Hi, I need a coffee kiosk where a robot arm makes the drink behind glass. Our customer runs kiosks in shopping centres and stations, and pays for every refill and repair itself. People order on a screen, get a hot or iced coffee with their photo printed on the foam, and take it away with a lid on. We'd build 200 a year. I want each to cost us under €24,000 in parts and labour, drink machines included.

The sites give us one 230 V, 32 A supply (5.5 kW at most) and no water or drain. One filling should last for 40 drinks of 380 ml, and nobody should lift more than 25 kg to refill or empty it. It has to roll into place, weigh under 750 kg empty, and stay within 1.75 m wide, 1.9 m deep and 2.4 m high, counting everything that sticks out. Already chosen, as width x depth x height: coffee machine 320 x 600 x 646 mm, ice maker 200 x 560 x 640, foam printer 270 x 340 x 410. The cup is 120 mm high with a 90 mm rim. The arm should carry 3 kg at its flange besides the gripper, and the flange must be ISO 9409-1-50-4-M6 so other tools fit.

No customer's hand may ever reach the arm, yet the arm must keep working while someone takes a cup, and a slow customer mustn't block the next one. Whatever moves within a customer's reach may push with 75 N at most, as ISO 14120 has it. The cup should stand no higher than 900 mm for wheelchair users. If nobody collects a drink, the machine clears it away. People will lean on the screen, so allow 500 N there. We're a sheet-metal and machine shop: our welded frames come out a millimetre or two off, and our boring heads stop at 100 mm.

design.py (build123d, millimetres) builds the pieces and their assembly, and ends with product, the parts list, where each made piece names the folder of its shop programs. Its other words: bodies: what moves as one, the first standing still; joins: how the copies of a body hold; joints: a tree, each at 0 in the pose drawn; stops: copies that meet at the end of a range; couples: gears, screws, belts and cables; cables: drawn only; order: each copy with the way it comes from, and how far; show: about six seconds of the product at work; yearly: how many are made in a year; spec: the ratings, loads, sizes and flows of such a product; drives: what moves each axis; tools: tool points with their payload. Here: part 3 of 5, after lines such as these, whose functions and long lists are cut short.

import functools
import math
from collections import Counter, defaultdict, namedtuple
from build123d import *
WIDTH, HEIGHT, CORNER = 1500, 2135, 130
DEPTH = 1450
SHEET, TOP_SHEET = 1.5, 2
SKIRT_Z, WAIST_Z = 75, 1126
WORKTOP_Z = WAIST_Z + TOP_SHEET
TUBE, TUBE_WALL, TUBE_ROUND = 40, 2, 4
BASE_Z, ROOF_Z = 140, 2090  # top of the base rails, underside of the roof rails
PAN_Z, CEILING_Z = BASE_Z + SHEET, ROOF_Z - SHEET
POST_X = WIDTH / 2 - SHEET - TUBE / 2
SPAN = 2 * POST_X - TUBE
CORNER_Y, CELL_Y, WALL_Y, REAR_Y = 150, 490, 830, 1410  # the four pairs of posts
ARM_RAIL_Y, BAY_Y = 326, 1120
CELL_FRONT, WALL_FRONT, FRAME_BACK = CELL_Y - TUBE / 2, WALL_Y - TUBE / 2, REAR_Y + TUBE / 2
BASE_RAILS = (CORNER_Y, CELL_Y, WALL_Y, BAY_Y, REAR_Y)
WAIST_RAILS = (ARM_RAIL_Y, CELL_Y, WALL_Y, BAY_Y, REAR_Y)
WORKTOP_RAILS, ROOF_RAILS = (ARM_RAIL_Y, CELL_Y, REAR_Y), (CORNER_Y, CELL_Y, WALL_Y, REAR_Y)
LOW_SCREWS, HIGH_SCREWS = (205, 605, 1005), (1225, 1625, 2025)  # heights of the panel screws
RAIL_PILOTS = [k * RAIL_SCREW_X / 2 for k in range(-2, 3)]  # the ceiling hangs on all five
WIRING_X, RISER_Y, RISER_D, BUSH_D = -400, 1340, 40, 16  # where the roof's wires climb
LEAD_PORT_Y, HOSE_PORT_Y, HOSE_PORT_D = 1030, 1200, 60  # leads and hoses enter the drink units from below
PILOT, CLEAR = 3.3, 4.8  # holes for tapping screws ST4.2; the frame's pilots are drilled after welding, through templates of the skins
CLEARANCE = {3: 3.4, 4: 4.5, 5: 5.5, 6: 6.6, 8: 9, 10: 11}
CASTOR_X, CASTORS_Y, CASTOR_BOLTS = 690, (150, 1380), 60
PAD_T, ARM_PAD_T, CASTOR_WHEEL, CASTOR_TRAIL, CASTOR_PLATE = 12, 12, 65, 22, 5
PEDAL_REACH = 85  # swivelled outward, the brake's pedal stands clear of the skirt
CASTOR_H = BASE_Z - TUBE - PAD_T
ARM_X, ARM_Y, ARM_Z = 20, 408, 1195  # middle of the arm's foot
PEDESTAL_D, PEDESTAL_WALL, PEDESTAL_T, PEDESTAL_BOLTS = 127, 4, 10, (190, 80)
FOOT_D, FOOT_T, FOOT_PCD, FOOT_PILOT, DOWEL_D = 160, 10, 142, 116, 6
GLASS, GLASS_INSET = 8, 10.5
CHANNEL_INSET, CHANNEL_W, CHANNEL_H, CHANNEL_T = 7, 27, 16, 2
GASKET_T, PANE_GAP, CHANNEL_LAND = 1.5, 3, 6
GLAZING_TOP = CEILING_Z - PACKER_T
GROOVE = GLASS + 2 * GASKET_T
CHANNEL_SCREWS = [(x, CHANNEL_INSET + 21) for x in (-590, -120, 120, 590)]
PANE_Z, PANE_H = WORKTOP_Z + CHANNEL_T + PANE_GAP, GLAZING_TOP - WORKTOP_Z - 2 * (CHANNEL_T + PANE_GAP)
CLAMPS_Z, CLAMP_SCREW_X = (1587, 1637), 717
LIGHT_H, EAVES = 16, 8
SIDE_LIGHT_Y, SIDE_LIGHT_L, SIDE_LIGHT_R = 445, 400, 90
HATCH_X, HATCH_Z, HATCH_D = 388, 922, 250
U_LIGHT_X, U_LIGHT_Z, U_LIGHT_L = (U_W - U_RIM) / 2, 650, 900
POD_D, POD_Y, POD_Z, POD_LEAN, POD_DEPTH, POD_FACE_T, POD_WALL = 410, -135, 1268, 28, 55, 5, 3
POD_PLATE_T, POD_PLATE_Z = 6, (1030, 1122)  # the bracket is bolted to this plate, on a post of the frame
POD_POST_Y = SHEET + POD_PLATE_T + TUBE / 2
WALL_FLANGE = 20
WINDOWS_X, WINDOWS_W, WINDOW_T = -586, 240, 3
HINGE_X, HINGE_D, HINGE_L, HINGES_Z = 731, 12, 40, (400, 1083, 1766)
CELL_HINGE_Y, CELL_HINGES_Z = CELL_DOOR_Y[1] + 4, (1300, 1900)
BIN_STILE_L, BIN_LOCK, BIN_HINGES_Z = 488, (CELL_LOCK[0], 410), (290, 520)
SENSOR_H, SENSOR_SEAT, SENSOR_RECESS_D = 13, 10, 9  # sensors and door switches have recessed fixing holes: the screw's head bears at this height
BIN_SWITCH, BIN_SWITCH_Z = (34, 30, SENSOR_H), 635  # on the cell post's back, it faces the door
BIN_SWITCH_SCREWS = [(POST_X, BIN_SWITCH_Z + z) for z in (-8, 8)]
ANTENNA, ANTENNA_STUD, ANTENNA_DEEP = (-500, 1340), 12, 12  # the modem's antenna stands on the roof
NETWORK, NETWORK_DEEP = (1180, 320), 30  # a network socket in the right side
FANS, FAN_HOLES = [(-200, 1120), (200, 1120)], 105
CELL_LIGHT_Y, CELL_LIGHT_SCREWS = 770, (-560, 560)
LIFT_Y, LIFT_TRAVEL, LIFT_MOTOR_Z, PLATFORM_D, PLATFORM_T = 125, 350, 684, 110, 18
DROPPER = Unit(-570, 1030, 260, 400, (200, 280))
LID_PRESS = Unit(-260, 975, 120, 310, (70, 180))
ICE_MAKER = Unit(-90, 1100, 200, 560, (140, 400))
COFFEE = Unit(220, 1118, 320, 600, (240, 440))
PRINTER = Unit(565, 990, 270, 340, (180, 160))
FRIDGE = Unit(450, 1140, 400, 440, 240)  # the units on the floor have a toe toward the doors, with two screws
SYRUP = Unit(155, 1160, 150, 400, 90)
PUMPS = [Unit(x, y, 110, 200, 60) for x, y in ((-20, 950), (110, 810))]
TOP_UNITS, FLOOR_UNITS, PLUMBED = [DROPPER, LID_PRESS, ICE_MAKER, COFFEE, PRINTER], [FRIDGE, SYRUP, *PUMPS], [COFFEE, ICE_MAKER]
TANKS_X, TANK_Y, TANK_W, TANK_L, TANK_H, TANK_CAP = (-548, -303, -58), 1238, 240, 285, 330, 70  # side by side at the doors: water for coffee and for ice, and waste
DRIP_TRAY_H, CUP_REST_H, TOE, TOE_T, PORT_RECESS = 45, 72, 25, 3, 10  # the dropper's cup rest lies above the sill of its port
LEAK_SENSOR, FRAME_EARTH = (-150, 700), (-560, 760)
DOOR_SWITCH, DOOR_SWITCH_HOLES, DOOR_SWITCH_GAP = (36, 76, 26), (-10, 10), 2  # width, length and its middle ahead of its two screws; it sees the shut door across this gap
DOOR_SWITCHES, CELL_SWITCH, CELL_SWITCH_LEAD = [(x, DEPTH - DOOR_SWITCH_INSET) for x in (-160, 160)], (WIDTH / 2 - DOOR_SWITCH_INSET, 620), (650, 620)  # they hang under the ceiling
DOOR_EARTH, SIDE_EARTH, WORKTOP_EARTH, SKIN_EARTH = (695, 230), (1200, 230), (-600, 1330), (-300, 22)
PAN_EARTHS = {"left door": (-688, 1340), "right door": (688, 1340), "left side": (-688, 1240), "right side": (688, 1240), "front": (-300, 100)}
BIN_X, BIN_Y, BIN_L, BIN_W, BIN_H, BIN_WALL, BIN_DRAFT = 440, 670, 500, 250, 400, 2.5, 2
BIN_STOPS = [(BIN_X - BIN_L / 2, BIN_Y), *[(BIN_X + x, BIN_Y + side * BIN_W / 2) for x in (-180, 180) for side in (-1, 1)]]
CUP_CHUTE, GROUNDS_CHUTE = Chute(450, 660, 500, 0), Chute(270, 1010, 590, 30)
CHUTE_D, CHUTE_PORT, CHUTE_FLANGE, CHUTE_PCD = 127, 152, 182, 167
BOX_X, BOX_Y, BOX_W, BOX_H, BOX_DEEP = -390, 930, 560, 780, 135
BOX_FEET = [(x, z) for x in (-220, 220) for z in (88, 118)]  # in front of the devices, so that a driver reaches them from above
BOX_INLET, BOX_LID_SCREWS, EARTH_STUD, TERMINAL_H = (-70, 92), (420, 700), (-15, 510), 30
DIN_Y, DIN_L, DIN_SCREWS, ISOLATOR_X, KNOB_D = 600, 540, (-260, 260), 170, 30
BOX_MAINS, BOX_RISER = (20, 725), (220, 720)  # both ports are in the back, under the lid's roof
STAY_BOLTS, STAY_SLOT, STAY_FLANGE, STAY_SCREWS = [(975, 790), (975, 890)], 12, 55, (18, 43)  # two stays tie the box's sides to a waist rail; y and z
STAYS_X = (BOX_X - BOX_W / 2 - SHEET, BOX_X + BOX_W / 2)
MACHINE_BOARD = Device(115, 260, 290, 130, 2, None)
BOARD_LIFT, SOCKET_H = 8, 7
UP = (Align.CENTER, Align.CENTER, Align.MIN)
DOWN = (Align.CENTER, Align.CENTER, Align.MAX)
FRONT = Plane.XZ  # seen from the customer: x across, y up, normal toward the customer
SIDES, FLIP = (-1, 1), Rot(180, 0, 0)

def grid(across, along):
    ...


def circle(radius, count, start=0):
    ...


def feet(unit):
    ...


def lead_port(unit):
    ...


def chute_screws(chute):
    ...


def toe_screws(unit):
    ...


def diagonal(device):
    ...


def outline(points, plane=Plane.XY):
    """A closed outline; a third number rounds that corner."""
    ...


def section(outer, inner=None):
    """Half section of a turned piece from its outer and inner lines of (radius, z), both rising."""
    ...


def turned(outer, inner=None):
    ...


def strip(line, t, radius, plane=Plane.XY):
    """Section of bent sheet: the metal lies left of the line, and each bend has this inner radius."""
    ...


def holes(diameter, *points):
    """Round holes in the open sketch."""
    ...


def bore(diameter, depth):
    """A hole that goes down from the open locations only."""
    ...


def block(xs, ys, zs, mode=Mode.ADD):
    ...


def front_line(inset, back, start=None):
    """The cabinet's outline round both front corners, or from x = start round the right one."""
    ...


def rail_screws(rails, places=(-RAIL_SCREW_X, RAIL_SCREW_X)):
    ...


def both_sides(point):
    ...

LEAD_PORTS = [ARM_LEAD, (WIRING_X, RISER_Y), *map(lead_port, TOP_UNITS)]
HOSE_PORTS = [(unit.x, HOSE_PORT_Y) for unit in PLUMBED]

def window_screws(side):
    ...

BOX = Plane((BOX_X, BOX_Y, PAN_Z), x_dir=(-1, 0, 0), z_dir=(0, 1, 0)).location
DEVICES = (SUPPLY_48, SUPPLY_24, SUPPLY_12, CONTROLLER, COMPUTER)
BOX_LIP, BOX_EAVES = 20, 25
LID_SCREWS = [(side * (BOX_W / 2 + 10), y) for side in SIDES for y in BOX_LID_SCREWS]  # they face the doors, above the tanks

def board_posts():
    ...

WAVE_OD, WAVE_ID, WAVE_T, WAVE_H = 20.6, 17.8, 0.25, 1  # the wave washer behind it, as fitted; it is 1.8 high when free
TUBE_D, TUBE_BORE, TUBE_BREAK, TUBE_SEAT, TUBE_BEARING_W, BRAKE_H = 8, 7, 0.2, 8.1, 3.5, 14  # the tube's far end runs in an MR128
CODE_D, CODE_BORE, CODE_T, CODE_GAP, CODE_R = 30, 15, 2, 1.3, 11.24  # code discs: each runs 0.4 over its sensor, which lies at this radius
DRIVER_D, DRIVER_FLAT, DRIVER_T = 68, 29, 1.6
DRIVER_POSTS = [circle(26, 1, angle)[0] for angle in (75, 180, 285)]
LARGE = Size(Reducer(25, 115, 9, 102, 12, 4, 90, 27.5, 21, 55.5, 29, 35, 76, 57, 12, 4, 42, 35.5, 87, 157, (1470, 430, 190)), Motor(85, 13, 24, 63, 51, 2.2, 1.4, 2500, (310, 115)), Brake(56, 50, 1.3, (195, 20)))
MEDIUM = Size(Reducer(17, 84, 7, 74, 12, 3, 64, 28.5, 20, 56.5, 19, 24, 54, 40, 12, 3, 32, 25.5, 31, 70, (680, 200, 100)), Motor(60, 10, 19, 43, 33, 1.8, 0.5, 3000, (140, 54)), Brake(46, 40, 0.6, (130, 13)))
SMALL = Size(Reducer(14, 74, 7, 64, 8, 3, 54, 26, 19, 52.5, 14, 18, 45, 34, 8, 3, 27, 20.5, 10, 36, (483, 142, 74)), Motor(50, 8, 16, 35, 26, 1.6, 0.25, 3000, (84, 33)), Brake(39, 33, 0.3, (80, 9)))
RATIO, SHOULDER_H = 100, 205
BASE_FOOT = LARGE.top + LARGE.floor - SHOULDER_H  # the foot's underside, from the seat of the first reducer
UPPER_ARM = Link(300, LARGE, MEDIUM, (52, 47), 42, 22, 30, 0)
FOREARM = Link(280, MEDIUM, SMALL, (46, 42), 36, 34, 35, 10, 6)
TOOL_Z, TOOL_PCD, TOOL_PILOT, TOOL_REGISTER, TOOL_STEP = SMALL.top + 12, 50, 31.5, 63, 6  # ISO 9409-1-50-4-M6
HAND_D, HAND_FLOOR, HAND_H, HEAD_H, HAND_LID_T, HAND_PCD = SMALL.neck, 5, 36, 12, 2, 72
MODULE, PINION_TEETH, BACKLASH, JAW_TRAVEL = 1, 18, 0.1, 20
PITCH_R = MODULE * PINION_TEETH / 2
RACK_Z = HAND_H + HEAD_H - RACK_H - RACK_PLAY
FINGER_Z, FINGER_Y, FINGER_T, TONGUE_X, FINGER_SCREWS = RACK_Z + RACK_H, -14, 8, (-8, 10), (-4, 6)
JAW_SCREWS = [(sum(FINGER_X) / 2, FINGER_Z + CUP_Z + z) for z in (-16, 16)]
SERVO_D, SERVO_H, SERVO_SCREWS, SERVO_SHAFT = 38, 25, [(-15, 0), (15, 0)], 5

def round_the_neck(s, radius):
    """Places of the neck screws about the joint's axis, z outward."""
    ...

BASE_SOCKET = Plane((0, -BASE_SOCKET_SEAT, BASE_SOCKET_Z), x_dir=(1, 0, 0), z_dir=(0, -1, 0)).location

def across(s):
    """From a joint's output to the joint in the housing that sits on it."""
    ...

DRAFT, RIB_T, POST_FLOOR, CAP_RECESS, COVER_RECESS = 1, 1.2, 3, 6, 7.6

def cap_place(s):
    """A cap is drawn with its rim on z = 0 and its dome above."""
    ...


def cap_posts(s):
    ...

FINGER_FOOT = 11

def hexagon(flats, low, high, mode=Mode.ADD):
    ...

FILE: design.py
def cable_bush(wall, d=BUSH_D):
    r = d / 2
    return turned([(r - 0.5, -wall - 3), (r + 0.8, -wall - 1), (r + 0.8, -wall), (r, -wall), (r, 0), (r + 2, 0), (r + 2, 2)], [(r - 1.5, -wall - 3), (r - 1.5, 2)])


def make_earth_lug():
    with BuildPart() as part:
        Cylinder(4, 0.8, align=UP)
        block((0, 12), (-2, 2), (0, 0.8))
        with Locations((12, 0, 2.5)):
            Cylinder(2.5, 8, rotation=(0, 90, 0))
        Hole(2.15)
    return part.part


def make_bush():
    return turned([(4.8, -4), (5.06, -3.5), (5.06, 0), (7.5, 0), (7.5, 1)], [(4.05, -4), (4.05, 1)])


def sensor(width, length, ahead=0, screws=(0,), abreast=(0,)):
    """A block with recessed screw holes along y, or abreast in x."""
    with BuildPart() as part:
        with BuildSketch(), Locations((0, ahead)):
            RectangleRounded(width, length, 1.5)
        extrude(amount=SENSOR_H)
        with Locations(*[(x, y, SENSOR_H) for x in abreast for y in screws]):
            CounterBoreHole(CLEAR / 2, SENSOR_RECESS_D / 2, SENSOR_H - SENSOR_SEAT)
    return part.part


def flat_switch(size, hole, points):
    with BuildPart() as part:
        with BuildSketch():
            RectangleRounded(*size[:2], 1)
            holes(hole, *points)
        extrude(amount=size[2])
    return part.part


def make_antenna():
    return turned([(ANTENNA_STUD / 2, -ANTENNA_DEEP), (ANTENNA_STUD / 2, 0), (25, 0), (23, 16, 8)])


def make_castor_plate():
    with BuildPart() as part:
        with BuildSketch():
            RectangleRounded(80, 80, 8)
            holes(CLEARANCE[8], *grid(CASTOR_BOLTS, CASTOR_BOLTS))
        extrude(amount=-CASTOR_PLATE)
        Cylinder(26, 12, align=DOWN)
        Cylinder(8, 22, align=DOWN)
    return part.part


AXLE = (CASTOR_TRAIL, 0, CASTOR_WHEEL / 2 - CASTOR_H)


def make_castor_fork():
    with BuildPart() as part:
        with Locations((0, 0, -12)):
            Cylinder(28, 10, align=DOWN)
        block((-PEDAL_REACH, -20), (-13, 13), (-32, -28))  # the brake's pedal
        extrude(outline([(-24, -20), (-24, -50, 10), (CASTOR_TRAIL - 12, AXLE[2] - 14, 8), (CASTOR_TRAIL + 16, AXLE[2] - 14, 8), (CASTOR_TRAIL + 16, -40, 8), (24, -20)], FRONT), 7, both=True)
        bore(16.1, 22.2)
        with Locations(AXLE):
            Cylinder(6.05, 14, rotation=(90, 0, 0), mode=Mode.SUBTRACT)
    return part.part


def make_castor_wheels():
    r = CASTOR_WHEEL / 2
    half = [(6, 7.3), (r, 7.3, 3), (r, 29, 5), (r - 10, 29), (r - 12, 26), (9, 26), (8, 29)]
    return turned([*[(p[0], -p[1], *p[2:]) for p in half[::-1]], *half])


def glazing_run(inset, width, height, start, back=CELL_FRONT - 1):
    with BuildPart() as part:
        extrude(strip(front_line(inset, back, start), width, CORNER - inset - width), height)
    return part.part

def pane(length):
    with BuildPart() as part:
        Box(length, GLASS, PANE_H, align=(Align.CENTER, Align.MIN, Align.MIN))
    return part.part


def make_glazing_gasket():
    start, back = CHANNEL_INSET + CHANNEL_T, CELL_FRONT - 1
    with BuildPart() as part:
        for inset, width, height in ((start, GROOVE, PANE_GAP), (start, GASKET_T, CHANNEL_H - CHANNEL_T), (start + GASKET_T + GLASS, GASKET_T, CHANNEL_H - CHANNEL_T)):
            extrude(strip(front_line(inset, back), width, CORNER - inset - width), height)
    return part.part


def make_corner_pane():
    """Polycarbonate, bent hot: glass can't be toughened at this radius. It gives enough to follow the channels."""
    r = CORNER - GLASS_INSET
    with BuildPart() as part:
        revolve(outline([(r - GLASS, 0), (r, 0), (r, PANE_H), (r - GLASS, PANE_H)], FRONT), Axis.Z, 90)
    return part.part


def make_glass_clamp():  # x from the pane's middle, inward negative; its back lies on y = 0
    screw = CLAMP_SCREW_X - WIDTH / 2 + GLASS_INSET + GLASS / 2
    with BuildPart() as part:
        extrude(outline([(0, -16), (0, 16), (-42, 16, 15), (-42, -16, 15)], Plane.YZ), 12, both=True)
        block((screw - 7, 0), (-3, 0), (-16, 16))
        block((-GLASS / 2, GLASS / 2), (-42, -1), (-16, 16), Mode.SUBTRACT)
        with Locations(FRONT.offset(3)), Locations((screw, 0)):
            bore(CLEAR, 3)
    return part.part


def make_side_light():
    with BuildPart() as part:
        extrude(strip([(0, 0), (0, SIDE_LIGHT_L), (-SIDE_LIGHT_R - 30, SIDE_LIGHT_L)], 10, SIDE_LIGHT_R), 4.5, both=True)
    return part.part


def make_light_bar():
    with BuildPart() as part:
        Box(12, U_LIGHT_L, 6, align=UP)
    return part.part


def make_cell_light():
    with BuildPart() as part:
        Box(1180, 30, 3, align=UP)
        Box(1080, 30, 12, align=UP)
        with Locations(*[(x, 0) for x in CELL_LIGHT_SCREWS]):
            Hole(CLEAR / 2)
    return part.part


def panel_unit(width, height, up, screws, back):
    """Screen or reader: its glass stands flush in the pod's face, its back on the bowl's floor."""
    floor = POD_WALL - POD_DEPTH
    with BuildPart() as part:
        with BuildSketch(), Locations((0, up)):
            RectangleRounded(width, height, 5)
        extrude(amount=-POD_FACE_T)
        with BuildSketch(Plane.XY.offset(-POD_FACE_T)), Locations((0, up)):
            RectangleRounded(width + 8, height + 8, 8)
        extrude(amount=-9)
        block((-back[0] / 2, back[0] / 2), (up - back[1] / 2, up + back[1] / 2), (floor, -POD_FACE_T))
        with Locations(*[(x, y, floor + 8) for x, y in screws]):
            bore(4, 8)
    return part.part


def lock_section(play=0):
    with BuildSketch() as sketch:
        Circle(9.5 + play / 2)
        Rectangle(30, 16 + play, mode=Mode.INTERSECT)
    return sketch.sketch


LOCK_GRIP, CELL_LOCK_GRIP = DEPTH - REAR_Y + TUBE / 2, TUBE + SHEET


def make_lock_barrel():
    with BuildPart() as part:
        extrude(lock_section(), 18)
        Cylinder(11.5, 2.5, align=DOWN)
        Hole(6.55)
    return part.part


def lock_plug(grip):
    with BuildPart() as part:
        revolve(section([(6.5, -2.5), (6.5, 18.1), (8, 18.1), (8, 21), (5, 21), (5, grip)]), Axis.Z)
        extrude(outline([(-9, -9, 8), (9, -9, 8), (9, 38, 4), (-9, 38, 4)], Plane.XY.offset(grip)), 3)
        block((-1, 1), (-4, 4), (-2.5, 8), Mode.SUBTRACT)
    return part.part


def make_hinge_pin():
    return turned([(HINGE_D / 2 - 3, -HINGE_L), (HINGE_D / 2, 3 - HINGE_L), (HINGE_D / 2, 0), (3.5, 0), (3.5, 22)])


def make_hinge_cap():
    return turned([(HINGE_D / 2, 0), (HINGE_D / 2, HINGE_L - 3), (HINGE_D / 2 - 3, HINGE_L)], [(3.55, 0), (3.55, 23), (0, 23), (0, HINGE_L)])


def make_cell_hinge_cap():  # its rib lies on the door's face
    with BuildPart() as part:
        add(make_hinge_cap())
        block((SHEET - HINGE_D / 2, HINGE_D / 2 - SHEET), (-HINGE_D, -3.8), (0, HINGE_L - 3))
    return part.part


STOP_D, STOP_COLLAR, STOP_COLLAR_H, STOP_HEAD, STOP_HEAD_H, STOP_RISE, STOP_TRAVEL = 22, 29.5, 11, 40, 19, 39, 5
STOP_PANEL, STOP_NUT, STOP_NUT_H, STOP_NECK, STOP_DEEP, STOP_BLOCK_W, STOP_BLOCK_L, STOP_SCREW = 2, 29, 6, 13, 47, 10, 38, 5.5


def make_stop_body():
    with BuildPart() as body:
        Cylinder(STOP_COLLAR / 2, STOP_COLLAR_H, align=UP)
        fillet(body.edges().group_by(Axis.Z)[-1], 1.2)
        Cylinder(STOP_D / 2, STOP_NECK, rotation=(180, 0, 0), align=UP)
        with Locations((0, 0, STOP_COLLAR_H)):
            Cylinder(0.41 * STOP_D + 0.15, 2 * STOP_TRAVEL + 2, mode=Mode.SUBTRACT)  # the head's stem slides here
    return body.part


def make_stop_head():
    with BuildPart() as head:
        with Locations((0, 0, STOP_RISE - STOP_HEAD_H / 2)):
            Cylinder(STOP_HEAD / 2, STOP_HEAD_H)
        fillet(head.edges().group_by(Axis.Z)[-1], 0.5 * STOP_HEAD_H)
        fillet(head.edges().group_by(Axis.Z)[0], 1.5)
        with Locations((0, 0, STOP_COLLAR_H - 0.8)):
            Cylinder(0.41 * STOP_D, STOP_RISE - STOP_COLLAR_H - 2, align=UP)
        with BuildSketch(Plane.XY.offset(STOP_RISE)):  # arrows that show the way to turn
            for a, tip in zip((0, 120, 240), circle(0.19 * STOP_HEAD, 3)):
                SlotArc(CenterArc((0, 0), 0.19 * STOP_HEAD, a, 60), 0.035 * STOP_HEAD)
                with Locations(Pos(*tip) * Rot(0, 0, a + 30)):
                    RegularPolygon(0.07 * STOP_HEAD, 3)
        extrude(amount=-0.7, mode=Mode.SUBTRACT)
    return head.part


def make_stop_nut():
    with BuildPart() as part:
        with Locations((0, 0, -STOP_PANEL - STOP_NUT_H / 2)):
            Cylinder(STOP_NUT / 2, STOP_NUT_H)
            with PolarLocations(STOP_NUT / 2, 12):
                Cylinder(0.05 * STOP_NUT, STOP_NUT_H, mode=Mode.SUBTRACT)
            Cylinder(STOP_D / 2, STOP_NUT_H, mode=Mode.SUBTRACT)
    return part.part


def make_stop_contacts():
    with BuildPart() as contacts:
        with Locations((0, 0, -STOP_NECK - 3)):
            Box(STOP_COLLAR, STOP_COLLAR, 6)  # coupling on the body's end
        fillet(contacts.edges().filter_by(Axis.Z), 2)
        with Locations((0, 0, -STOP_DEEP)), GridLocations(STOP_BLOCK_W, 0, 2, 1):
            Box(STOP_BLOCK_W - 0.3, STOP_BLOCK_L, STOP_DEEP - STOP_NECK - 6, align=UP)
        with GridLocations(STOP_BLOCK_W, STOP_BLOCK_L, 2, 2), Locations((0, 0, 8 - STOP_DEEP)):
            Box(4.5, 12, 4.5, mode=Mode.SUBTRACT)  # the wire goes in at the block's end
        with GridLocations(STOP_BLOCK_W, STOP_BLOCK_L - 10, 2, 2):
            with Locations((0, 0, -STOP_DEEP)):
                Cylinder(STOP_SCREW / 2 + 0.5, 6, mode=Mode.SUBTRACT)
            with Locations((0, 0, 2.2 - STOP_DEEP)):
                Cylinder(STOP_SCREW / 2, 2.4)  # terminal screw, sunk
            with Locations((0, 0, 1 - STOP_DEEP)):
                Box(STOP_SCREW, 1, 1.6, mode=Mode.SUBTRACT)
    return contacts.part


def make_reset_switch():
    with BuildPart() as part:
        revolve(section([(STOP_D / 2, -STOP_DEEP), (STOP_D / 2, -STOP_NECK), (STOP_D / 2, 0), (STOP_COLLAR / 2, 0), (STOP_COLLAR / 2, STOP_COLLAR_H - 1), (STOP_COLLAR / 2 - 1, STOP_COLLAR_H)]), Axis.Z)
        with Locations((0, 0, STOP_COLLAR_H)):
            bore(16.1, 20.1)
    return part.part


def make_network_socket():  # drawn with its cap screwed on
    return turned([(STOP_D / 2, -NETWORK_DEEP), (STOP_D / 2, 0), (STOP_COLLAR / 2, 0), (STOP_COLLAR / 2, 3), (13, 3), (13, 14, 2)])


def make_reset_lock():
    with BuildPart() as part:
        with Locations((0, 0, STOP_COLLAR_H)):
            Cylinder(8, 20, align=DOWN)
            Box(2, 8, 15, align=DOWN, mode=Mode.SUBTRACT)
    return part.part


def make_gland():
    with BuildPart() as part:
        revolve(section([(12.5, -9), (12.5, 6), (13.5, 6), (13.5, 22), (10, 28)], [(7.2, -9), (7.2, 28)]), Axis.Z)
        hexagon(30, 0, 6.5)
        Hole(7.3)
    return part.part


def make_fan_frame():
    with BuildPart() as part:
        with BuildSketch():
            RectangleRounded(120, 120, 6)
            holes(115.6, (0, 0))
            holes(PILOT, *grid(FAN_HOLES, FAN_HOLES))
        extrude(amount=-25)
        Cylinder(21, 3.4, align=DOWN)
        with PolarLocations(39, 4, 45):
            Box(42, 5, 3.4, align=DOWN)
        Cylinder(4, 18, align=DOWN)
    return part.part


def make_fan_rotor():
    with BuildPart() as part:
        revolve(section([(21, -24), (21, -3.6)], [(0, -24), (0, -18.1), (4.05, -18.1), (4.05, -3.6)]), Axis.Z)
        with Locations((0, 0, -14)), PolarLocations(37, 7):
            Box(36, 22, 1.5, rotation=(40, 0, 0))
    return part.part


def cabinet(unit, height, corner=12):
    """Starts a drink unit: its case, with a toe, or with tapped feet and recesses for its connections."""
    with BuildSketch() as plan:
        RectangleRounded(unit.w, unit.d, corner)
    extrude(plan.sketch, height)
    if unit in FLOOR_UNITS:
        block((-unit.feet / 2 - 12, unit.feet / 2 + 12), (0, unit.d / 2 + TOE), (0, TOE_T))
        with Locations(*[(x - unit.x, y - unit.y, TOE_T) for x, y in toe_screws(unit)]):
            bore(CLEAR, TOE_T)
        return
    with Locations(*[(x, y, 12) for x, y in grid(*unit.feet)]):
        bore(6, 12)
    with Locations(*[(x - unit.x, y - unit.y, PORT_RECESS) for x, y in [lead_port(unit)] + [(unit.x, HOSE_PORT_Y)] * (unit in PLUMBED)]):
        bore(HOSE_PORT_D + 10, PORT_RECESS)


def niche(unit, width, low, high, deep=140):
    block((-width / 2, width / 2), (-unit.d / 2, deep - unit.d / 2), (low, high), Mode.SUBTRACT)


def spout(unit, diameter, z, length, x=0):
    with Locations((x, 70 - unit.d / 2, z)):
        Cylinder(diameter / 2, length, align=DOWN)


def make_dropper():
    with BuildPart() as part:
        cabinet(DROPPER, 340)
        niche(DROPPER, DROPPER.w, CUP_REST_H, 260, 120)
        with Locations(*[(x - 15, y - 85, 340) for x, y in grid(104, 104)]):  # turret of four cup tubes
            Cylinder(49, 430, align=UP)
        with Locations((-15, 60 - DROPPER.d / 2, 260)):
            Cylinder(55, 16, align=DOWN)  # cam ring
    return part.part


def make_lid_press():
    with BuildPart() as part:
        cabinet(LID_PRESS, 330)
        niche(LID_PRESS, LID_PRESS.w, DRIP_TRAY_H, 250)
        spout(LID_PRESS, 96, 250, 40)
        with Locations((0, 40, 330)):
            Cylinder(50, 460, align=UP)
    return part.part


def make_ice_maker():
    with BuildPart() as part:
        cabinet(ICE_MAKER, 640)
        niche(ICE_MAKER, ICE_MAKER.w, DRIP_TRAY_H, 260)
        spout(ICE_MAKER, 55, 260, 45)
    return part.part


def make_coffee_machine():
    with BuildPart() as part:
        cabinet(COFFEE, 520)
        niche(COFFEE, COFFEE.w - 50, DRIP_TRAY_H, 260)
        spout(COFFEE, 60, 260, 30)
        with Locations(Pos(GROUNDS_CHUTE.x - COFFEE.x, GROUNDS_CHUTE.y - COFFEE.y) * FLIP):  # the grounds leave through its base
            bore(CHUTE_FLANGE + 8, PORT_RECESS)
            bore(110, 150)
        for side in SIDES:
            spout(COFFEE, 9, 240, 35, side * 10)
            block((side * 8, side * 148), (-200, 40), (520, 646))  # bean hoppers
    return part.part


def make_printer():
    with BuildPart() as part:
        cabinet(PRINTER, 410, 8)
        niche(PRINTER, PRINTER.w, 25, 210, 190)
        with Locations((0, 90 - PRINTER.d / 2, DRIP_TRAY_H)):
            Box(130, 130, 6, align=DOWN)  # lifting tray
        block((-15, 15), (-30, 30), (25, 210))
    return part.part


def make_fridge():
    with BuildPart() as part:
        cabinet(FRIDGE, 560)
        block((-FRIDGE.w, FRIDGE.w), (FRIDGE.d / 2 - 50, FRIDGE.d / 2 - 46), (40, 560), Mode.SUBTRACT)  # the door's gap and gasket
        block((10 - FRIDGE.w / 2, FRIDGE.w / 2 - 10), (FRIDGE.d / 2 - 50, FRIDGE.d / 2 - 46), (40, 550))
        block((-170, -150), (FRIDGE.d / 2, FRIDGE.d / 2 + 25), (300, 480))
    return part.part


def make_syrup_unit():
    with BuildPart() as part:
        cabinet(SYRUP, 120)
        with Locations((0, 0, 120)), GridLocations(1, 90, 1, 4):
            add(turned([(42, 0), (42, 200), (15, 250), (15, 290)]))
    return part.part


def make_pump():
    with BuildPart() as part:
        cabinet(PUMPS[0], 14, 6)
        with Locations((0, 0, 50)):
            Cylinder(40, 190, rotation=(90, 0, 0))
        block((-45, 45), (45, 95), (14, 100))
    return part.part


def make_tank():
    with BuildPart() as room:
        with Locations((0, 0, 3)):
            Box(TANK_W - 6, TANK_L - 6, TANK_H - 6, align=UP)
        fillet(room.edges(), 22)
    with BuildPart() as part:
        Box(TANK_W, TANK_L, TANK_H, align=UP)
        fillet(part.edges(), 25)
        with Locations((0, TANK_CAP, TANK_H)):
            Cylinder(40, 25, align=UP)  # cap with level sensor
        block((-14, 14), (-115, 20), (TANK_H, TANK_H + 50))  # handle
        block((-14, 14), (-95, 0), (TANK_H, TANK_H + 32), Mode.SUBTRACT)
        add(room.part, mode=Mode.SUBTRACT)
        with Locations((0, TANK_CAP, TANK_H + 25)):
            bore(40, 30)
    return part.part


def make_bin():
    with BuildPart() as part:
        for inset, mode in ((0, Mode.ADD), (BIN_WALL, Mode.SUBTRACT)):
            with BuildSketch(Plane.XY.offset(BIN_H)):
                RectangleRounded(BIN_L - 2 * inset, BIN_W - 2 * inset, 35 - inset)
            extrude(amount=inset - BIN_H, taper=BIN_DRAFT, mode=mode)
    return part.part


def make_cup():
    return turned([(30, 0), (44, 117), (45, 117), (45, 120)], [(0, 0), (0, 1), (29.5, 1), (43.6, 120)])


def device(d):
    with BuildPart() as part:
        Box(d.w, d.d, d.h, align=UP)
        with Locations((d.w / 2 - 8, 0, d.h)):
            Box(16, d.d - 8, d.h / 3, align=DOWN, mode=Mode.SUBTRACT)  # terminals
        with Locations(*[(x, y, 6) for x, y in grid(*d.holes)]):
            bore(4, 6)
    return part.part


def din_section():
    """EN 60715 top-hat rail, 35 x 7.5."""
    half = [(13.5, 0), (13.5, 6.5), (17.5, 6.5), (17.5, 7.5), (12.5, 7.5), (12.5, 1)]
    return outline([*half, *[(-y, z) for y, z in half[::-1]]], Plane.YZ)


def make_din_rail():
    with BuildPart() as part:
        extrude(din_section(), DIN_L / 2, both=True)
        with Locations(*[(x, 0) for x in DIN_SCREWS]):
            Hole(CLEAR / 2)
    return part.part


def din_device(width):
    half = [(17.5, 7.5), (17.5, 6.5), (15, 6.5), (15, 4), (42, 4), (42, 50), (22, 50), (22, 74)]
    with BuildPart() as part:
        extrude(outline([*half, *[(-y, z) for y, z in half[::-1]]], Plane.YZ), width / 2, both=True)
    return part.part


# ---------------------------------------------------------------- where each copy stands, in the order of assembly
PLACES, BODIES = defaultdict(list), defaultdict(list, frame=[])
JOINS, JOINTS, STOPS, COUPLES, DRIVES, CABLES = [], [], [], [], [], []
X, Y, Z = Vector(1, 0, 0), Vector(0, 1, 0), Vector(0, 0, 1)


def facing(point, z, x=None):
    """A place at a point, with its z axis that way."""
    return Plane(point, x_dir=x or (Y if abs(Vector(z).X) > 0.9 else X), z_dir=z).location


def spot(place, x=0, y=0, z=0):
    return (place * Pos(x, y, z)).position


def axis_of(place, x=0, y=0, z=1):
    return spot(place, x, y, z) - place.position


def numbers(vector):
    return [round(v, 4) for v in vector]


def copy(piece, place, body="frame"):
    PLACES[piece].append(place)
    BODIES[body].append(name := f"{piece}-{len(PLACES[piece])}")
    return name


def join(kind, first, *others):
    JOINS.extend([first, other, kind] for other in others)


def joint(name, kind, on, moves, place, **more):
    JOINTS.append({"name": name, "type": kind, "on": on, "moves": moves, "at": numbers(place.position), "axis": numbers(axis_of(place)), **more})


class Order(list):
    """Steps of assembly."""

    def step(self, names, way, travel):
        self.append({"put": list(names), "from": numbers(way), "travel": travel})
        return names

    def put(self, piece, place, way, travel, body="frame"):
        return self.step([copy(piece, place, body)], way, travel)[0]

    def many(self, piece, places, way, travel, body="frame"):
        return self.step([copy(piece, place, body) for place in places], way, travel)

    def screws(self, piece, places, body="frame", travel=None):
        """Fasteners that come in along their own axis."""
        return self.many(piece, places, axis_of(places[0]), travel or float(piece.rpartition("x")[2]) + 2, body)

    def singly(self, piece, places, body="frame", travel=None):
        """Fasteners round something, one after the other."""
        return [self.screws(piece, [place], body, travel)[0] for place in places]

    def route(self, names, *moves):
        self.append({"put": list(names), "path": [list(move) for move in moves]})

    def group(self, name, steps, way, travel):
        self.append({"group": name, "steps": steps})
        self.step(["@" + name], way, travel)


def on(place, points, z=0):
    return [place * Pos(x, y, z) for x, y in points]


ORDER, FLOOR = Order(), Pos()
PANEL_SCREW, LONG_SCREW = "Tapping screw 4.2x9.5", "Tapping screw 4.2x16"  # the long one's point ends inside a door guide, clear of the customer's hand


def screw_skin(places):
    """The first two screws of a coated skin earth it: the skin is bare under their toothed heads, and they cut their thread in the frame."""
    ORDER.screws("Earthing screw 4.2x9.5", places[:2])
    if places[2:]:
        ORDER.screws(PANEL_SCREW, places[2:])


def screw_sensors(order, places):
    """The places lie on the face that carries the sensors."""
    order.screws(LONG_SCREW, [place * Pos(0, 0, SENSOR_SEAT) for place in places], travel=21)


def weld_frame():
    start, rails, posts = CORNER_Y - TUBE / 2, {}, {}

    def along(side, y, z):
        return facing((side * POST_X, y, z), Y, Z)

    def cross_rails(stations, z, holes_way, beside):
        for y in stations:
            rails[y, z] = ORDER.put("Stay rail" if (y, z) == (WALL_Y, waist) else "Cross rail", facing((-SPAN / 2, y, z), X, holes_way), Z, 2200 - z)
            join("weld", rails[y, z], *[beside(side, y) for side in SIDES])

    low, waist, high = BASE_Z - TUBE / 2, WAIST_Z - TUBE / 2, ROOF_Z + TUBE / 2
    base = {side: ORDER.put("Base rail", along(side, start, low), Z, 100) for side in SIDES}
    cross_rails(BASE_RAILS, low, Z, lambda side, y: base[side])
    for side in SIDES:
        for y, rail_y in zip(CASTORS_Y, (CORNER_Y, REAR_Y)):
            join("weld", ORDER.put("Castor pad", Pos(side * CASTOR_X, y, CASTOR_H), -Z, 50), base[side], rails[rail_y, low])
        for y, piece, holes_way in ((CORNER_Y, "Corner post", X * side), (CELL_Y, "Cell post", X * side), (WALL_Y, "Wall post", -Y), (REAR_Y, "Post", X * side)):
            posts[side, y] = ORDER.put(piece, facing((side * POST_X, y, BASE_Z), Z, holes_way), Z, 2000)
            join("weld", posts[side, y], base[side])
        for piece, first, middle, last in (("Short rail", CORNER_Y, ARM_RAIL_Y, CELL_Y), ("Short rail", CELL_Y, None, WALL_Y), ("Bay rail", WALL_Y, BAY_Y, REAR_Y)):
            posts[side, middle] = ORDER.put(piece, along(side, first + TUBE / 2, waist), X * side, 60)
            join("weld", posts[side, middle], posts[side, first], posts[side, last])
    cross_rails(WAIST_RAILS, waist, Z, lambda side, y: posts[side, y])
    join("weld", ORDER.put("Arm pad", Pos(ARM_X, ARM_Y, WAIST_Z - ARM_PAD_T), Z, 1000), rails[ARM_RAIL_Y, waist], rails[CELL_Y, waist])
    ties = []
    for piece, y, z in (("Foot rail", CORNER_Y, low), ("Tie rail", ARM_RAIL_Y, waist)):
        ties.append(ORDER.put(piece, along(0, POD_POST_Y + TUBE / 2, z), -Y, 50))
        join("weld", ties[-1], rails[y, z])
    pod_post = ORDER.put("Pod post", Pos(0, POD_POST_Y, BASE_Z - TUBE), -Y, 50)
    join("weld", pod_post, *ties, ORDER.put("Pod plate", FRONT.offset(-SHEET - POD_PLATE_T).location, -Y, 50))
    roof = {side: ORDER.put("Roof rail", along(side, start, high), Z, 60) for side in SIDES}
    for side in SIDES:
        join("weld", roof[side], *[posts[side, y] for y in (CELL_Y, WALL_Y, REAR_Y)])
    cross_rails(ROOF_RAILS, high, -Z, lambda side, y: roof[side])
    for side in SIDES:
        for pin in ORDER.many("Hinge pin", [hinge(side, z) for z in HINGES_Z], Y, 40):
            join("weld", pin, posts[side, REAR_Y])
        for pin in ORDER.many("Cell hinge pin", [cell_hinge(side, z) for z in CELL_HINGES_Z + BIN_HINGES_Z * (side > 0)], X * side, 40):
            join("weld", pin, posts[side, WALL_Y])
    return {y: rails[y, high] for y in ROOF_RAILS}


def hinge(side, z):
    return Pos(side * HINGE_X, FRAME_BACK + HINGE_D / 2, z)


def cell_hinge(side, z):
    return Pos(side * (POST_X + TUBE / 2 + HINGE_D / 2), CELL_HINGE_Y, z)


def fit_castors():
    for k, (side, y) in enumerate((side, y) for y in CASTORS_Y for side in SIDES):
        place, fork, wheels = Pos(side * CASTOR_X, y, CASTOR_H), f"castor {k + 1} fork", f"castor {k + 1} wheels"
        swivel = place * Rot(0, 0, -90 + side * 40)
        axle = swivel * Pos(*AXLE) * Rot(90, 0, 0)
        ORDER.step([copy("Castor plate", place), copy("Castor fork", swivel, fork), copy("Castor wheels", axle, wheels)], -Z, 100)
        ORDER.singly("Bolt M8x16", on(place * FLIP, grid(CASTOR_BOLTS, CASTOR_BOLTS), CASTOR_PLATE), travel=17)
        joint(f"castor {k + 1} swivel", "hinge", "frame", fork, place)
        joint(f"castor {k + 1} roll", "hinge", fork, wheels, axle)


def fit_earth(order, place, sheet, t=SHEET, body="frame", reach=12):
    join("press", order.put("Earth stud", place, -axis_of(place), 15, body), sheet)
    order.screws("Earth lug", [place * Pos(0, 0, t)], body, reach)
    order.screws("Locking nut M4", [place * Pos(0, 0, t + 0.8)], body, reach)


def fit_decks(roof_rails):
    for y in ROOF_RAILS[:3]:
        join("snap", ORDER.put("Rail bush", facing((WIRING_X, y + TUBE / 2, ROOF_Z + TUBE / 2), Y), Y, 50), roof_rails[y])
    pan = ORDER.put("Floor pan", Pos(0, 0, BASE_Z), Y, 1450)
    for point, turn in zip((FRAME_EARTH, *PAN_EARTHS.values()), (0, 90, 90, 90, 90, 0)):
        fit_earth(ORDER, Pos(*point, BASE_Z) * Rot(0, 0, turn), pan)
    ORDER.screws(PANEL_SCREW, on(FLOOR, rail_screws(BASE_RAILS), PAN_Z))
    worktop = ORDER.put("Worktop", Pos(0, 0, WAIST_Z), -Y, 1450)
    ORDER.screws(PANEL_SCREW, on(FLOOR, rail_screws(WORKTOP_RAILS), WORKTOP_Z))
    ceiling = ORDER.put("Ceiling", Pos(0, 0, CEILING_Z), -Y, 1450)
    screw_skin([Pos(x, y, CEILING_Z) * FLIP for x, y in rail_screws(ROOF_RAILS[::-1], RAIL_PILOTS)])
    fit_earth(ORDER, Pos(*WORKTOP_EARTH, WORKTOP_Z) * FLIP, worktop, TOP_SHEET, reach=60)
    for piece, ports in (("Riser bush", LEAD_PORTS), ("Hose bush", HOSE_PORTS)):  # their rims keep spills out of the bay
        for bush in ORDER.many(piece, on(FLOOR, ports, WORKTOP_Z), Z, 20):
            join("snap", bush, worktop)
    join("snap", ORDER.put("Riser bush", Pos(WIRING_X, RISER_Y, CEILING_Z) * FLIP, -Z, 20), ceiling)
    lamp = Pos(0, CELL_LIGHT_Y, CEILING_Z) * FLIP
    ORDER.put("Cell light", lamp, -Z, 40)
    ORDER.screws(PANEL_SCREW, on(lamp, [(x, 0) for x in CELL_LIGHT_SCREWS], 3))
    for switches in ([facing((x, y, CEILING_Z), -Z, -X) for x, y in DOOR_SWITCHES], [facing((x, y, CEILING_Z), -Z, Y * side) for side, (x, y) in zip(SIDES, both_sides(CELL_SWITCH))]):
        ORDER.many("Door switch", switches, -Z, 40)
        screw_sensors(ORDER, [switch * Pos(x, 0) for switch in switches for x in DOOR_SWITCH_HOLES])
    return worktop, ceiling


def fit_waste():
    for piece, chute in (("Cup chute", CUP_CHUTE), ("Grounds chute", GROUNDS_CHUTE)):
        steps, mouth = Order(), Pos(chute.x, chute.y, WORKTOP_Z)
        place = mouth * Rot(-chute.lean, 0, 0)
        collar = steps.put("Chute flange", mouth, Z, 10)
        join("weld", steps.put(piece, place, -Z, 20), collar)
        ORDER.group(piece.lower(), steps, axis_of(place), chute.length + 50)
        ORDER.screws(PANEL_SCREW, on(FLOOR, chute_screws(chute), WORKTOP_Z + SHEET))
    for stop in ORDER.many("Bin stop", on(FLOOR, BIN_STOPS, PAN_Z), Z, 30):
        join("glue", stop, "Floor pan-1")
    ORDER.route([waste_bin := copy("Waste bin", Pos(BIN_X, BIN_Y, PAN_Z))], (0, 0, 30), (BIN_L + 100, 0, 0))
    join("rests", waste_bin, "Floor pan-1")
    back = CELL_Y + TUBE / 2
    ORDER.put("Bin switch", facing((POST_X, back, BIN_SWITCH_Z), Y), Y, 30)
    screw_sensors(ORDER, [facing((x, back, z), Y) for x, z in BIN_SWITCH_SCREWS])


def fit_units():
    def stand(piece, unit, top):
        ORDER.route([copy(piece, Pos(unit.x, unit.y, top))], (0, 0, 10), (0, DEPTH - unit.y + unit.d, 0))

    for piece, unit in zip(("Cup dropper", "Lid press", "Ice maker", "Coffee machine", "Foam printer"), TOP_UNITS):
        stand(piece, unit, WORKTOP_Z)
        ORDER.route([copy("Button screw M6x12", Pos(x, y, WAIST_Z) * FLIP) for x, y in feet(unit)], (0, 0, -55), (0, DEPTH, 0))
    ORDER.put("Leak sensor", Pos(*LEAK_SENSOR, PAN_Z), Z, 40)
    screw_sensors(ORDER, on(FLOOR, [LEAK_SENSOR], PAN_Z))
    for piece, unit in zip(("Pump", "Pump", "Syrup unit", "Refrigerator"), (*PUMPS, SYRUP, FRIDGE)):
        stand(piece, unit, PAN_Z)
        ORDER.screws(PANEL_SCREW, on(FLOOR, toe_screws(unit), PAN_Z + TOE_T))


def fit_tanks():
    """In service each slides straight out over the pan's open edge; hoses and level leads have quick couplings at the caps."""
    for x in TANKS_X[::-1]:
        ORDER.route([tank := copy("Tank", Pos(x, TANK_Y, PAN_Z))], (0, 0, 30), (-WIDTH / 2 - TANK_W - x, 0, 0))
        join("rests", tank, "Floor pan-1")


DIN_DEVICES = {"fuse": ("Fuse terminal", 242), "right lift": ("Lift relay", 228), "left lift": ("Lift relay", 206),
               "isolator": ("Isolator", ISOLATOR_X), "leakage": ("Leakage breaker", 130), "coffee": ("Branch breaker", 98), "cold": ("Branch breaker", 78), "control": ("Branch breaker", 58),
               "mains": ("Contactor", 22), "terminals": ("Terminal block", -50), "relay": ("Safety relay", -122), "first": ("Contactor", -172), "second": ("Contactor", -220)}


def fit_electrics():
    steps, plate = Order(), BOX * Pos(0, 0, SHEET)
    box = steps.put("Electrical box", BOX, Y, 10)
    for post in steps.many("Clinch standoff", on(BOX, board_posts()), -Y, 20):
        join("press", post, box)
    fit_earth(steps, BOX * Pos(*EARTH_STUD), box)
    stay_bolts = {side: [facing((BOX_X + side * BOX_W / 2, y, z), X * side) for y, z in STAY_BOLTS] for side in SIDES}
    for side, places in stay_bolts.items():
        for clinch in steps.many("Clinch nut", [place * Pos(0, 0, -SHEET) * FLIP for place in places], X * -side, 10):
            join("press", clinch, box)
    for piece, port in (("Mains grommet", BOX_MAINS), ("Riser grommet", BOX_RISER)):
        join("snap", steps.put(piece, BOX * Pos(*port) * FLIP, -Y, 20), box)
    for piece, d in zip(("Supply 48 V", "Supply 24 V", "Supply 12 V", "Arm controller", "Order computer"), DEVICES):
        steps.put(piece, plate * Pos(d.x, d.y), Y, 150)
        steps.screws("Button screw M4x6", [p * FLIP for p in on(BOX, diagonal(d))])
    steps.put("Machine board", BOX * Pos(MACHINE_BOARD.x, MACHINE_BOARD.y, BOARD_LIFT), Y, 150)
    steps.screws("Screw M3x6", on(BOX, board_posts(), BOARD_LIFT + MACHINE_BOARD.h))
    row = Order()
    din_rail = row.put("DIN rail", plate * Pos(0, DIN_Y), Y, 10)
    for piece, x in DIN_DEVICES.values():
        join("clamp", row.put(piece, plate * Pos(x, DIN_Y), X, DIN_L), din_rail)
    steps.group("breaker row", row, Y, 150)
    steps.screws(PANEL_SCREW, on(plate, [(x, DIN_Y) for x in DIN_SCREWS], 1))
    inlet = Pos(BOX_X - BOX_INLET[0], BOX_Y + BOX_INLET[1], PAN_Z)
    ORDER.append({"group": "electrical box", "steps": steps})
    ORDER.route(["@electrical box"], (0, 0, 10), (0, DEPTH - BOX_Y + 50, 0))
    ORDER.screws(PANEL_SCREW, [Pos(BOX_X - x, BOX_Y + z, PAN_Z + SHEET) for x, z in BOX_FEET])
    for side, x in zip(SIDES, STAYS_X):
        ORDER.put("Box stay", Pos(x, 0, 0), -Y, 200)
        ORDER.screws(PANEL_SCREW, [Pos(x + along, WALL_Y, WAIST_Z - TUBE - SHEET) * FLIP for along in STAY_SCREWS])
        ORDER.screws("Screw M5x8", [place * Pos(0, 0, SHEET) for place in stay_bolts[side]])
    ORDER.put("Mains gland", inlet * Pos(0, 0, SHEET), Z, 12)
    ORDER.put("Gland nut", inlet * Pos(0, 0, -5), -Z, 20)
    ORDER.route([copy("Box lid", BOX)], (0, BOX_EAVES - 3, 0), (0, 0, 15), (0, DEPTH - BOX_Y + 50, 0))
    ORDER.screws(PANEL_SCREW, on(BOX, LID_SCREWS, BOX_DEEP + SHEET))


POSE = (87, 216, -78.5, 160.5, 32, 90)
SIZES = (LARGE, LARGE, MEDIUM, SMALL, SMALL, SMALL)
AXES = ("base", "shoulder", "elbow", "wrist 1", "wrist 2", "wrist 3")
RANGES = ([-172, 178], [-171, 99], [-251.5, 48.5], [-155.5, 194.5], [-27, 323], [-360, 360])
LINKS = ("frame", "shoulder", "upper arm", "forearm", "wrist 1", "wrist 2", "hand")
CAPPED = {"shoulder": "Shoulder cap", "wrist 2": "Wrist cap", "wrist 3": "Wrist cap"}
SEATS, OUTPUTS = [Pos(ARM_X, ARM_Y, ARM_Z - BASE_FOOT)], []
for angle, onward in zip(POSE, (across(LARGE), UPPER_ARM.far, FOREARM.far, across(SMALL), across(SMALL), Pos(0, 0, TOOL_Z))):
    OUTPUTS.append(SEATS[-1] * Rot(0, 0, angle))
    SEATS.append(OUTPUTS[-1] * onward)
HAND = SEATS.pop()


def fit_code_disc(order, name, piece, place, way, travel, body):
    """The disc is glued on its hub first; the hub then goes on until its lip meets the end of what carries it."""
    steps = Order()
    hub = steps.put(piece, place, way, 10, body)
    join("glue", steps.put("Code disc", place, -axis_of(place), 10, body), hub)
    order.group(name, steps, way, travel)
    return hub

def fit_joint(order, k):
    """Builds joint k's cartridge aside, screws it into its link, and adds the board and the output flange. All metric screws take medium threadlocker."""
    s, seat, output, name = SIZES[k], SEATS[k], OUTPUTS[k], AXES[k]
    fixed, moving, spinning, out, n, g = LINKS[k], LINKS[k + 1], name + " rotor", axis_of(SEATS[k]), SIZES[k].name, SIZES[k].gear
    steps, rear = Order(), seat * Pos(0, 0, s.back) * FLIP
    _, ring_gear, drive = steps.step([copy(f"Reducer {n}", seat, fixed), copy(f"Reducer output {n}", output, moving), copy(f"Reducer input {n}", seat, spinning)], out, 10)
    shaft = steps.put(f"Rotor shaft {n}", seat, -out, 20, spinning)
    steps.screws(f"Screw M3x{s.hub_screw}", on(seat * FLIP, circle(g.ipcd / 2, 3), -s.hub), spinning, 50)
    magnets = steps.put(f"Rotor {n}", seat * Pos(0, 0, s.stack), -out, 50, spinning)
    join("glue", magnets, shaft)
    bearing = seat * Pos(0, 0, s.bearing)
    inner, _ = steps.step([copy("Bearing inner ring", bearing, spinning), copy("Bearing outer ring", bearing, fixed)], -out, 30)
    motor = Order()
    can = motor.put(f"Motor can {n}", seat, out, 10, fixed)
    motor.put("Wave washer", bearing * Pos(0, 0, -WAVE_H), out, 70, fixed)  # it takes up the stack's tolerance; grease keeps it in its seat
    windings = motor.put(f"Stator {n}", seat * Pos(0, 0, s.stack), out, 70, fixed)
    steps.group(name + " motor", motor, -out, 90)
    join("press", inner, shaft)
    join("glue", windings, can)
    brake = "Brake " + str(s.brake.od)
    _, disc = steps.step([copy(brake, rear, fixed), copy(brake + " disc", rear, spinning)], -out, 30)
    join("glue", disc, shaft)  # the hub sits on the flat with retaining compound; the disc floats on the hub
    if s.carried:
        plate, carrier = Order(), rear * Pos(0, 0, BRAKE_H)
        sheet = plate.put("Board carrier", carrier, -out, 10, fixed)
        for post in plate.many("Clinch standoff", on(carrier, DRIVER_POSTS), out, 20, fixed):
            join("press", post, sheet)
        steps.group(name + " carrier", plate, -out, 20)
    steps.screws("Button screw M3x20" if s.carried else "Button screw M3x18", on(rear, circle(s.brake.pcd / 2, 3), BRAKE_H + SHEET * s.carried), fixed)
    code = seat * Pos(0, 0, s.board + CODE_GAP)
    motor_code = fit_code_disc(steps, name + " motor code", "Motor code hub", code, -out, 10, spinning)
    join("glue", motor_code, shaft)
    order.group(name + " cartridge", steps, out, 125)
    order.screws(f"Screw M{g.screw}x{18 if g.screw == 3 else 20}", on(seat, circle(g.pcd / 2, g.n), g.ft), fixed)
    order.put(f"Lip seal {n}", output, out, 20, moving)
    steps = Order()
    hub = steps.put(f"Output flange {n}", output, out, 10, moving)
    liner = steps.put(f"Cable tube {n}", output, -out, 20, moving)
    join("glue", liner, hub)  # it sets in place, with the tube against the flange's lip and its far end in its bearing
    order.group(name + " output", steps, out, 140)
    order.screws(f"Screw M{g.om}x12", on(output, circle(g.opcd / 2, g.on), s.top), moving, 20)
    steady, steady_outer = order.step([copy("Tube bearing inner ring", code, moving), copy("Tube bearing outer ring", code, spinning)], -out, 50)
    join("press", steady, liner)
    join("glue", steady_outer, motor_code)
    if not s.carried:
        order.many("Standoff", on(rear, DRIVER_POSTS), -out, 60, fixed)
    board = seat * Pos(0, 0, s.board) * FLIP
    order.put("Driver board", board, -out, 50, fixed)
    order.screws("Cap stud" if name in CAPPED else "Screw M3x6", on(board, DRIVER_POSTS, DRIVER_T), fixed, 40)
    output_code = fit_code_disc(order, name + " output code", "Output code hub", output * Pos(0, 0, s.board - DRIVER_T - CODE_GAP) * FLIP, -out, 40, moving)
    join("press", output_code, liner)  # pulls off to free the board, and goes back to the same gap
    joint(name, "hinge", fixed, moving, seat, range=RANGES[k])
    joint(spinning, "hinge", fixed, spinning, seat)
    COUPLES.append({"follows": spinning, "drive": name, "ratio": -RATIO, "between": [drive, ring_gear], "unit": True})
    DRIVES.append({"joint": name, "by": [windings, magnets], "rated": g.rated, "peak": g.peak, "speed": 6 * s.motor.rpm / RATIO, "brake": True})


def screw_neck(order, k, travel=None):
    """Fastens what sits on joint k's output flange."""
    for place in round_the_neck(SIZES[k], SIZES[k].neck / 2):
        order.screws("Countersunk screw M4x12", [OUTPUTS[k] * place], LINKS[k + 1], travel)


def close_link(order, k, link):
    """Cap or cover goes on last, when the bus from the joint before has been plugged in."""
    seat, root, body = SEATS[k], OUTPUTS[k - 1], LINKS[k]
    if not link:
        place = seat * cap_place(SIZES[k])
        order.put(CAPPED[AXES[k]], place, axis_of(place), 45, body)
        order.screws("Screw M3x8", [place * post * Pos(0, 0, POST_FLOOR) for post in cap_posts(SIZES[k])], body, 40)
    elif link is UPPER_ARM:
        order.put("Upper arm cover", root, axis_of(root), 70, body)
        order.screws("Screw M4x10", on(root, link.screws, link.boss + POST_FLOOR), body, 45)
    else:
        order.put("Forearm cover", root, axis_of(root), 70, body)
        order.screws(LONG_SCREW, on(root * FLIP, link.screws, POST_FLOOR - link.boss), body, 65)


def fit_gripper(order):
    out, top = axis_of(HAND), HAND_H + HEAD_H
    tool = order.put("Tool flange", OUTPUTS[-1], out, 30, "hand")
    screw_neck(order, len(AXES) - 1)
    join("press", order.put("Dowel", HAND * Pos(TOOL_PCD / 2, 0, -8), out, 20, "hand"), tool)
    order.put("Gripper body", HAND, out, 20, "hand")
    order.screws("Screw M6x12", on(HAND, circle(TOOL_PCD / 2, 4, 45), HAND_FLOOR), "hand", 55)
    steps, mount = Order(), HAND * Pos(0, 0, HAND_H - 2)
    steps.put("Gripper head", HAND, out, 10, "hand")
    case, shaft = steps.step([copy("Gripper servo", mount, "hand"), copy("Gripper servo shaft", mount, "pinion")], -out, 30)
    steps.screws("Screw M3x12", on(HAND, SERVO_SCREWS, top - 6), "hand", 20)
    pinion = steps.put("Pinion", HAND * Pos(0, 0, RACK_Z + 0.3), out, 20, "pinion")
    join("glue", pinion, shaft)
    order.group("gripper drive", steps, out, 40)
    jaws = {"upper jaw": HAND, "lower jaw": HAND * Rot(0, 0, 180)}
    racks = [order.put("Rack", place, out, 20, body) for body, place in jaws.items()]
    lid = order.put("Gripper lid", HAND * Pos(0, 0, top), out, 10, "hand")
    order.screws("Button screw M3x20", on(HAND, circle(HAND_PCD / 2, 4), top + HAND_LID_T), "hand")
    joint("gripper", "hinge", "hand", "pinion", HAND, range=[0, round(math.degrees(JAW_TRAVEL / PITCH_R), 2)])
    DRIVES.append({"joint": "gripper", "by": [case, shaft], "rated": 0.6, "peak": 1.8, "speed": 160})
    for (body, place), rack in zip(jaws.items(), racks):
        finger = order.put("Finger", place, out, 20, body)
        order.screws("Screw M3x18", on(place, [(x, FINGER_Y) for x in FINGER_SCREWS], FINGER_Z + FINGER_FOOT), body)
        steps = Order()
        jaw = steps.put("Jaw", place, out, 10, body)
        join("glue", steps.put("Jaw lining", place, axis_of(place, -1, 0, 0), 15, body), jaw)
        order.group(body + " lined", steps, out, 60)
        order.screws("Button screw M3x16", on(place * FRONT.location, JAW_SCREWS, FINGER_T / 2 - FINGER_Y), body)
        joint(body, "slide", "hand", body, place * Pos(0, FINGER_Y, RACK_Z) * Rot(0, 90, 0), range=[0, JAW_TRAVEL])
        COUPLES.append({"follows": body, "drive": "gripper", "ratio": math.radians(PITCH_R), "between": [rack, pinion]})
        STOPS.extend({"joint": body, "at": at, "between": [finger, lid]} for at in (0, JAW_TRAVEL))


def fit_arm():
    steps, stand = Order(), Pos(ARM_X, ARM_Y, WORKTOP_Z)
    foot = steps.put("Pedestal foot", stand, Z, 10)
    column = steps.put("Pedestal tube", stand * Pos(0, 0, PEDESTAL_T), Z, 20)
    head = steps.put("Pedestal head", Pos(ARM_X, ARM_Y, ARM_Z - PEDESTAL_T), Z, 20)
    join("weld", column, foot, head)
    join("press", steps.put("Dowel", Pos(ARM_X + FOOT_PCD / 2, ARM_Y, ARM_Z - 7), Z, 20), head)
    ORDER.group("pedestal", steps, -Y, 500)
    ORDER.screws("Screw M10x25", on(stand, grid(*PEDESTAL_BOLTS), PEDESTAL_T))
    base, arm = Order(), Order()
    base.put("Arm base", SEATS[0], Z, 10)
    base.step([copy(piece, SEATS[0] * BASE_SOCKET) for piece in ("Arm socket", "Arm plug")], -Y, 20)
    fit_joint(base, 0)
    ORDER.append({"group": "arm base", "steps": base})
    ORDER.route(["@arm base"], (0, 0, 15), (0, -600, 0))
    ORDER.singly("Screw M8x20", on(Pos(ARM_X, ARM_Y), circle(FOOT_PCD / 2, 4, 45), ARM_Z + FOOT_T))  # before the shoulder stands over them
    arm.put("Shoulder", SEATS[1], Z, 10, LINKS[1])
    fit_joint(arm, 1)
    for k, (piece, link) in enumerate((("Upper arm", UPPER_ARM), ("Forearm", FOREARM), ("Wrist", None), ("Wrist", None)), 2):
        steps, root = Order(), OUTPUTS[k - 1]
        steps.put(piece, root if link else SEATS[k], axis_of(root), 10, LINKS[k])
        fit_joint(steps, k)
        arm.group(LINKS[k], steps, axis_of(root), 30)
        screw_neck(arm, k - 1)
        close_link(arm, k, link)
    fit_gripper(arm)
    ORDER.append({"group": "arm", "steps": arm})
    ORDER.route(["@arm"], (0, 0, 25), (0, -700, 0))
    screw_neck(ORDER, 0, 80)
    close_link(ORDER, 1, None)


def fit_wall():
    steps, face = Order(), FRONT.offset(-WALL_FRONT).location
    wall = steps.put("Rear wall", face, -Y, 10)
    join("glue", steps.put("Wall window", face * Pos(0, 0, -WINDOW_T), Y, 10), wall)  # foam tape
    steps.screws("Button screw M4x12", on(face, window_screws(1), SHEET))
    steps.screws("Locking nut M4", [p * FLIP for p in on(face, window_screws(1), -WINDOW_T)], travel=12)
    ORDER.append({"group": "rear wall", "steps": steps})
    ORDER.route(["@rear wall"], (0, 0, 0.5), (0, -WALL_FLANGE - 1, 0), (-WIDTH - 20, 0, 0))
    screw_skin(on(face, [(side * POST_X, z) for z in HIGH_SCREWS[:2] for side in SIDES], SHEET))
    ORDER.screws(PANEL_SCREW, on(face, window_screws(-1), SHEET))
    ORDER.route([copy("Wall head", face)], (0, -WALL_FLANGE - 1, 0), (0, 0, -0.5), (-WIDTH - 20, 0, 0))
    screw_skin(on(face, both_sides((POST_X, HIGH_SCREWS[2])), SHEET))


def other_side(place, height):
    """The same piece turned over for the other side or the top."""
    return place * Pos(0, 0, height) * Rot(0, 180, 0)


def fit_glazing(worktop, ceiling):
    steps, mid, flat = Order(), WIDTH / 2 - GLASS_INSET - GLASS / 2, WIDTH / 2 - CORNER
    low, high = Pos(0, 0, WORKTOP_Z), other_side(FLOOR, GLAZING_TOP)
    sill = steps.put("Glazing channel", low, Z, 10)
    bed = steps.put("Glazing gasket", low * Pos(0, 0, CHANNEL_T), Z, 30)
    sides = [steps.put("Side pane", Pos(side * mid + GLASS / 2, (CORNER + CELL_FRONT) / 2, PANE_Z) * Rot(0, 0, 90), Z, 30) for side in SIDES]
    panes = [*sides, steps.put("Front pane", Pos(0, GLASS_INSET, PANE_Z), Z, 30), *[steps.put("Corner pane", Pos(side * flat, CORNER, PANE_Z) * Rot(0, 0, turn), Z, 30) for side, turn in ((-1, 180), (1, 270))]]
    top = steps.put("Glazing gasket", high * Pos(0, 0, CHANNEL_T), Z, 30)
    head = steps.put("Glazing channel", high, Z, 30)
    for channel, gasket in ((sill, bed), (head, top)):
        join("glue", gasket, channel, *panes)  # structural silicone
    clamps = {side: [Pos(side * mid, CELL_FRONT, z) * Rot(0, 90 - 90 * side, 0) for z in CLAMPS_Z] for side in SIDES}
    for side, glass in zip(SIDES, sides):
        for clamp in steps.many("Glass clamp", clamps[side], Y, 60):
            join("clamp", clamp, glass)
        for z, way in ((CLAMPS_Z[0] - 18, -1), (CLAMPS_Z[1] + 18, 1)):
            join("glue", steps.put("Side light", facing((side * (mid + GLASS / 2 + 4.5), SIDE_LIGHT_Y, z), X * way, Y), X * side, 30), glass)
    ORDER.group("glazing", steps, -Y, 500)
    for side in SIDES:  # what goes into the glazed cell passes its open side
        ring_light = copy("Ring light", Pos(side * HATCH_X, LIFT_Y, WORKTOP_Z))
        ORDER.route([ring_light], (0, 0, 30), (0, 530, 0), (side * 500, 0, 0))
        join("glue", ring_light, worktop)
    ORDER.many("Packer", on(FLOOR, CHANNEL_SCREWS, GLAZING_TOP), -Y, 60)
    ORDER.screws("Button screw M4x16", on(FLOOR, CHANNEL_SCREWS, CEILING_Z + SHEET))  # they pass the whole land, with any packer
    for side in SIDES:
        screws = [copy(PANEL_SCREW, facing((side * CLAMP_SCREW_X, CELL_FRONT - 3, z), -Y)) for z in CLAMPS_Z]
        ORDER.route(screws, (0, -15, 0), (-side * 40, 0, 0), (0, 200, 0), (side * 150, 0, 0))
    for piece, place, deck, channel in (("Waist light", low, worktop, sill), ("Roof light", Pos(0, 0, CEILING_Z - LIGHT_H), ceiling, head)):
        for run in ORDER.many(piece, [place, other_side(place, LIGHT_H)], -Y, 500):
            join("glue", run, deck, channel)
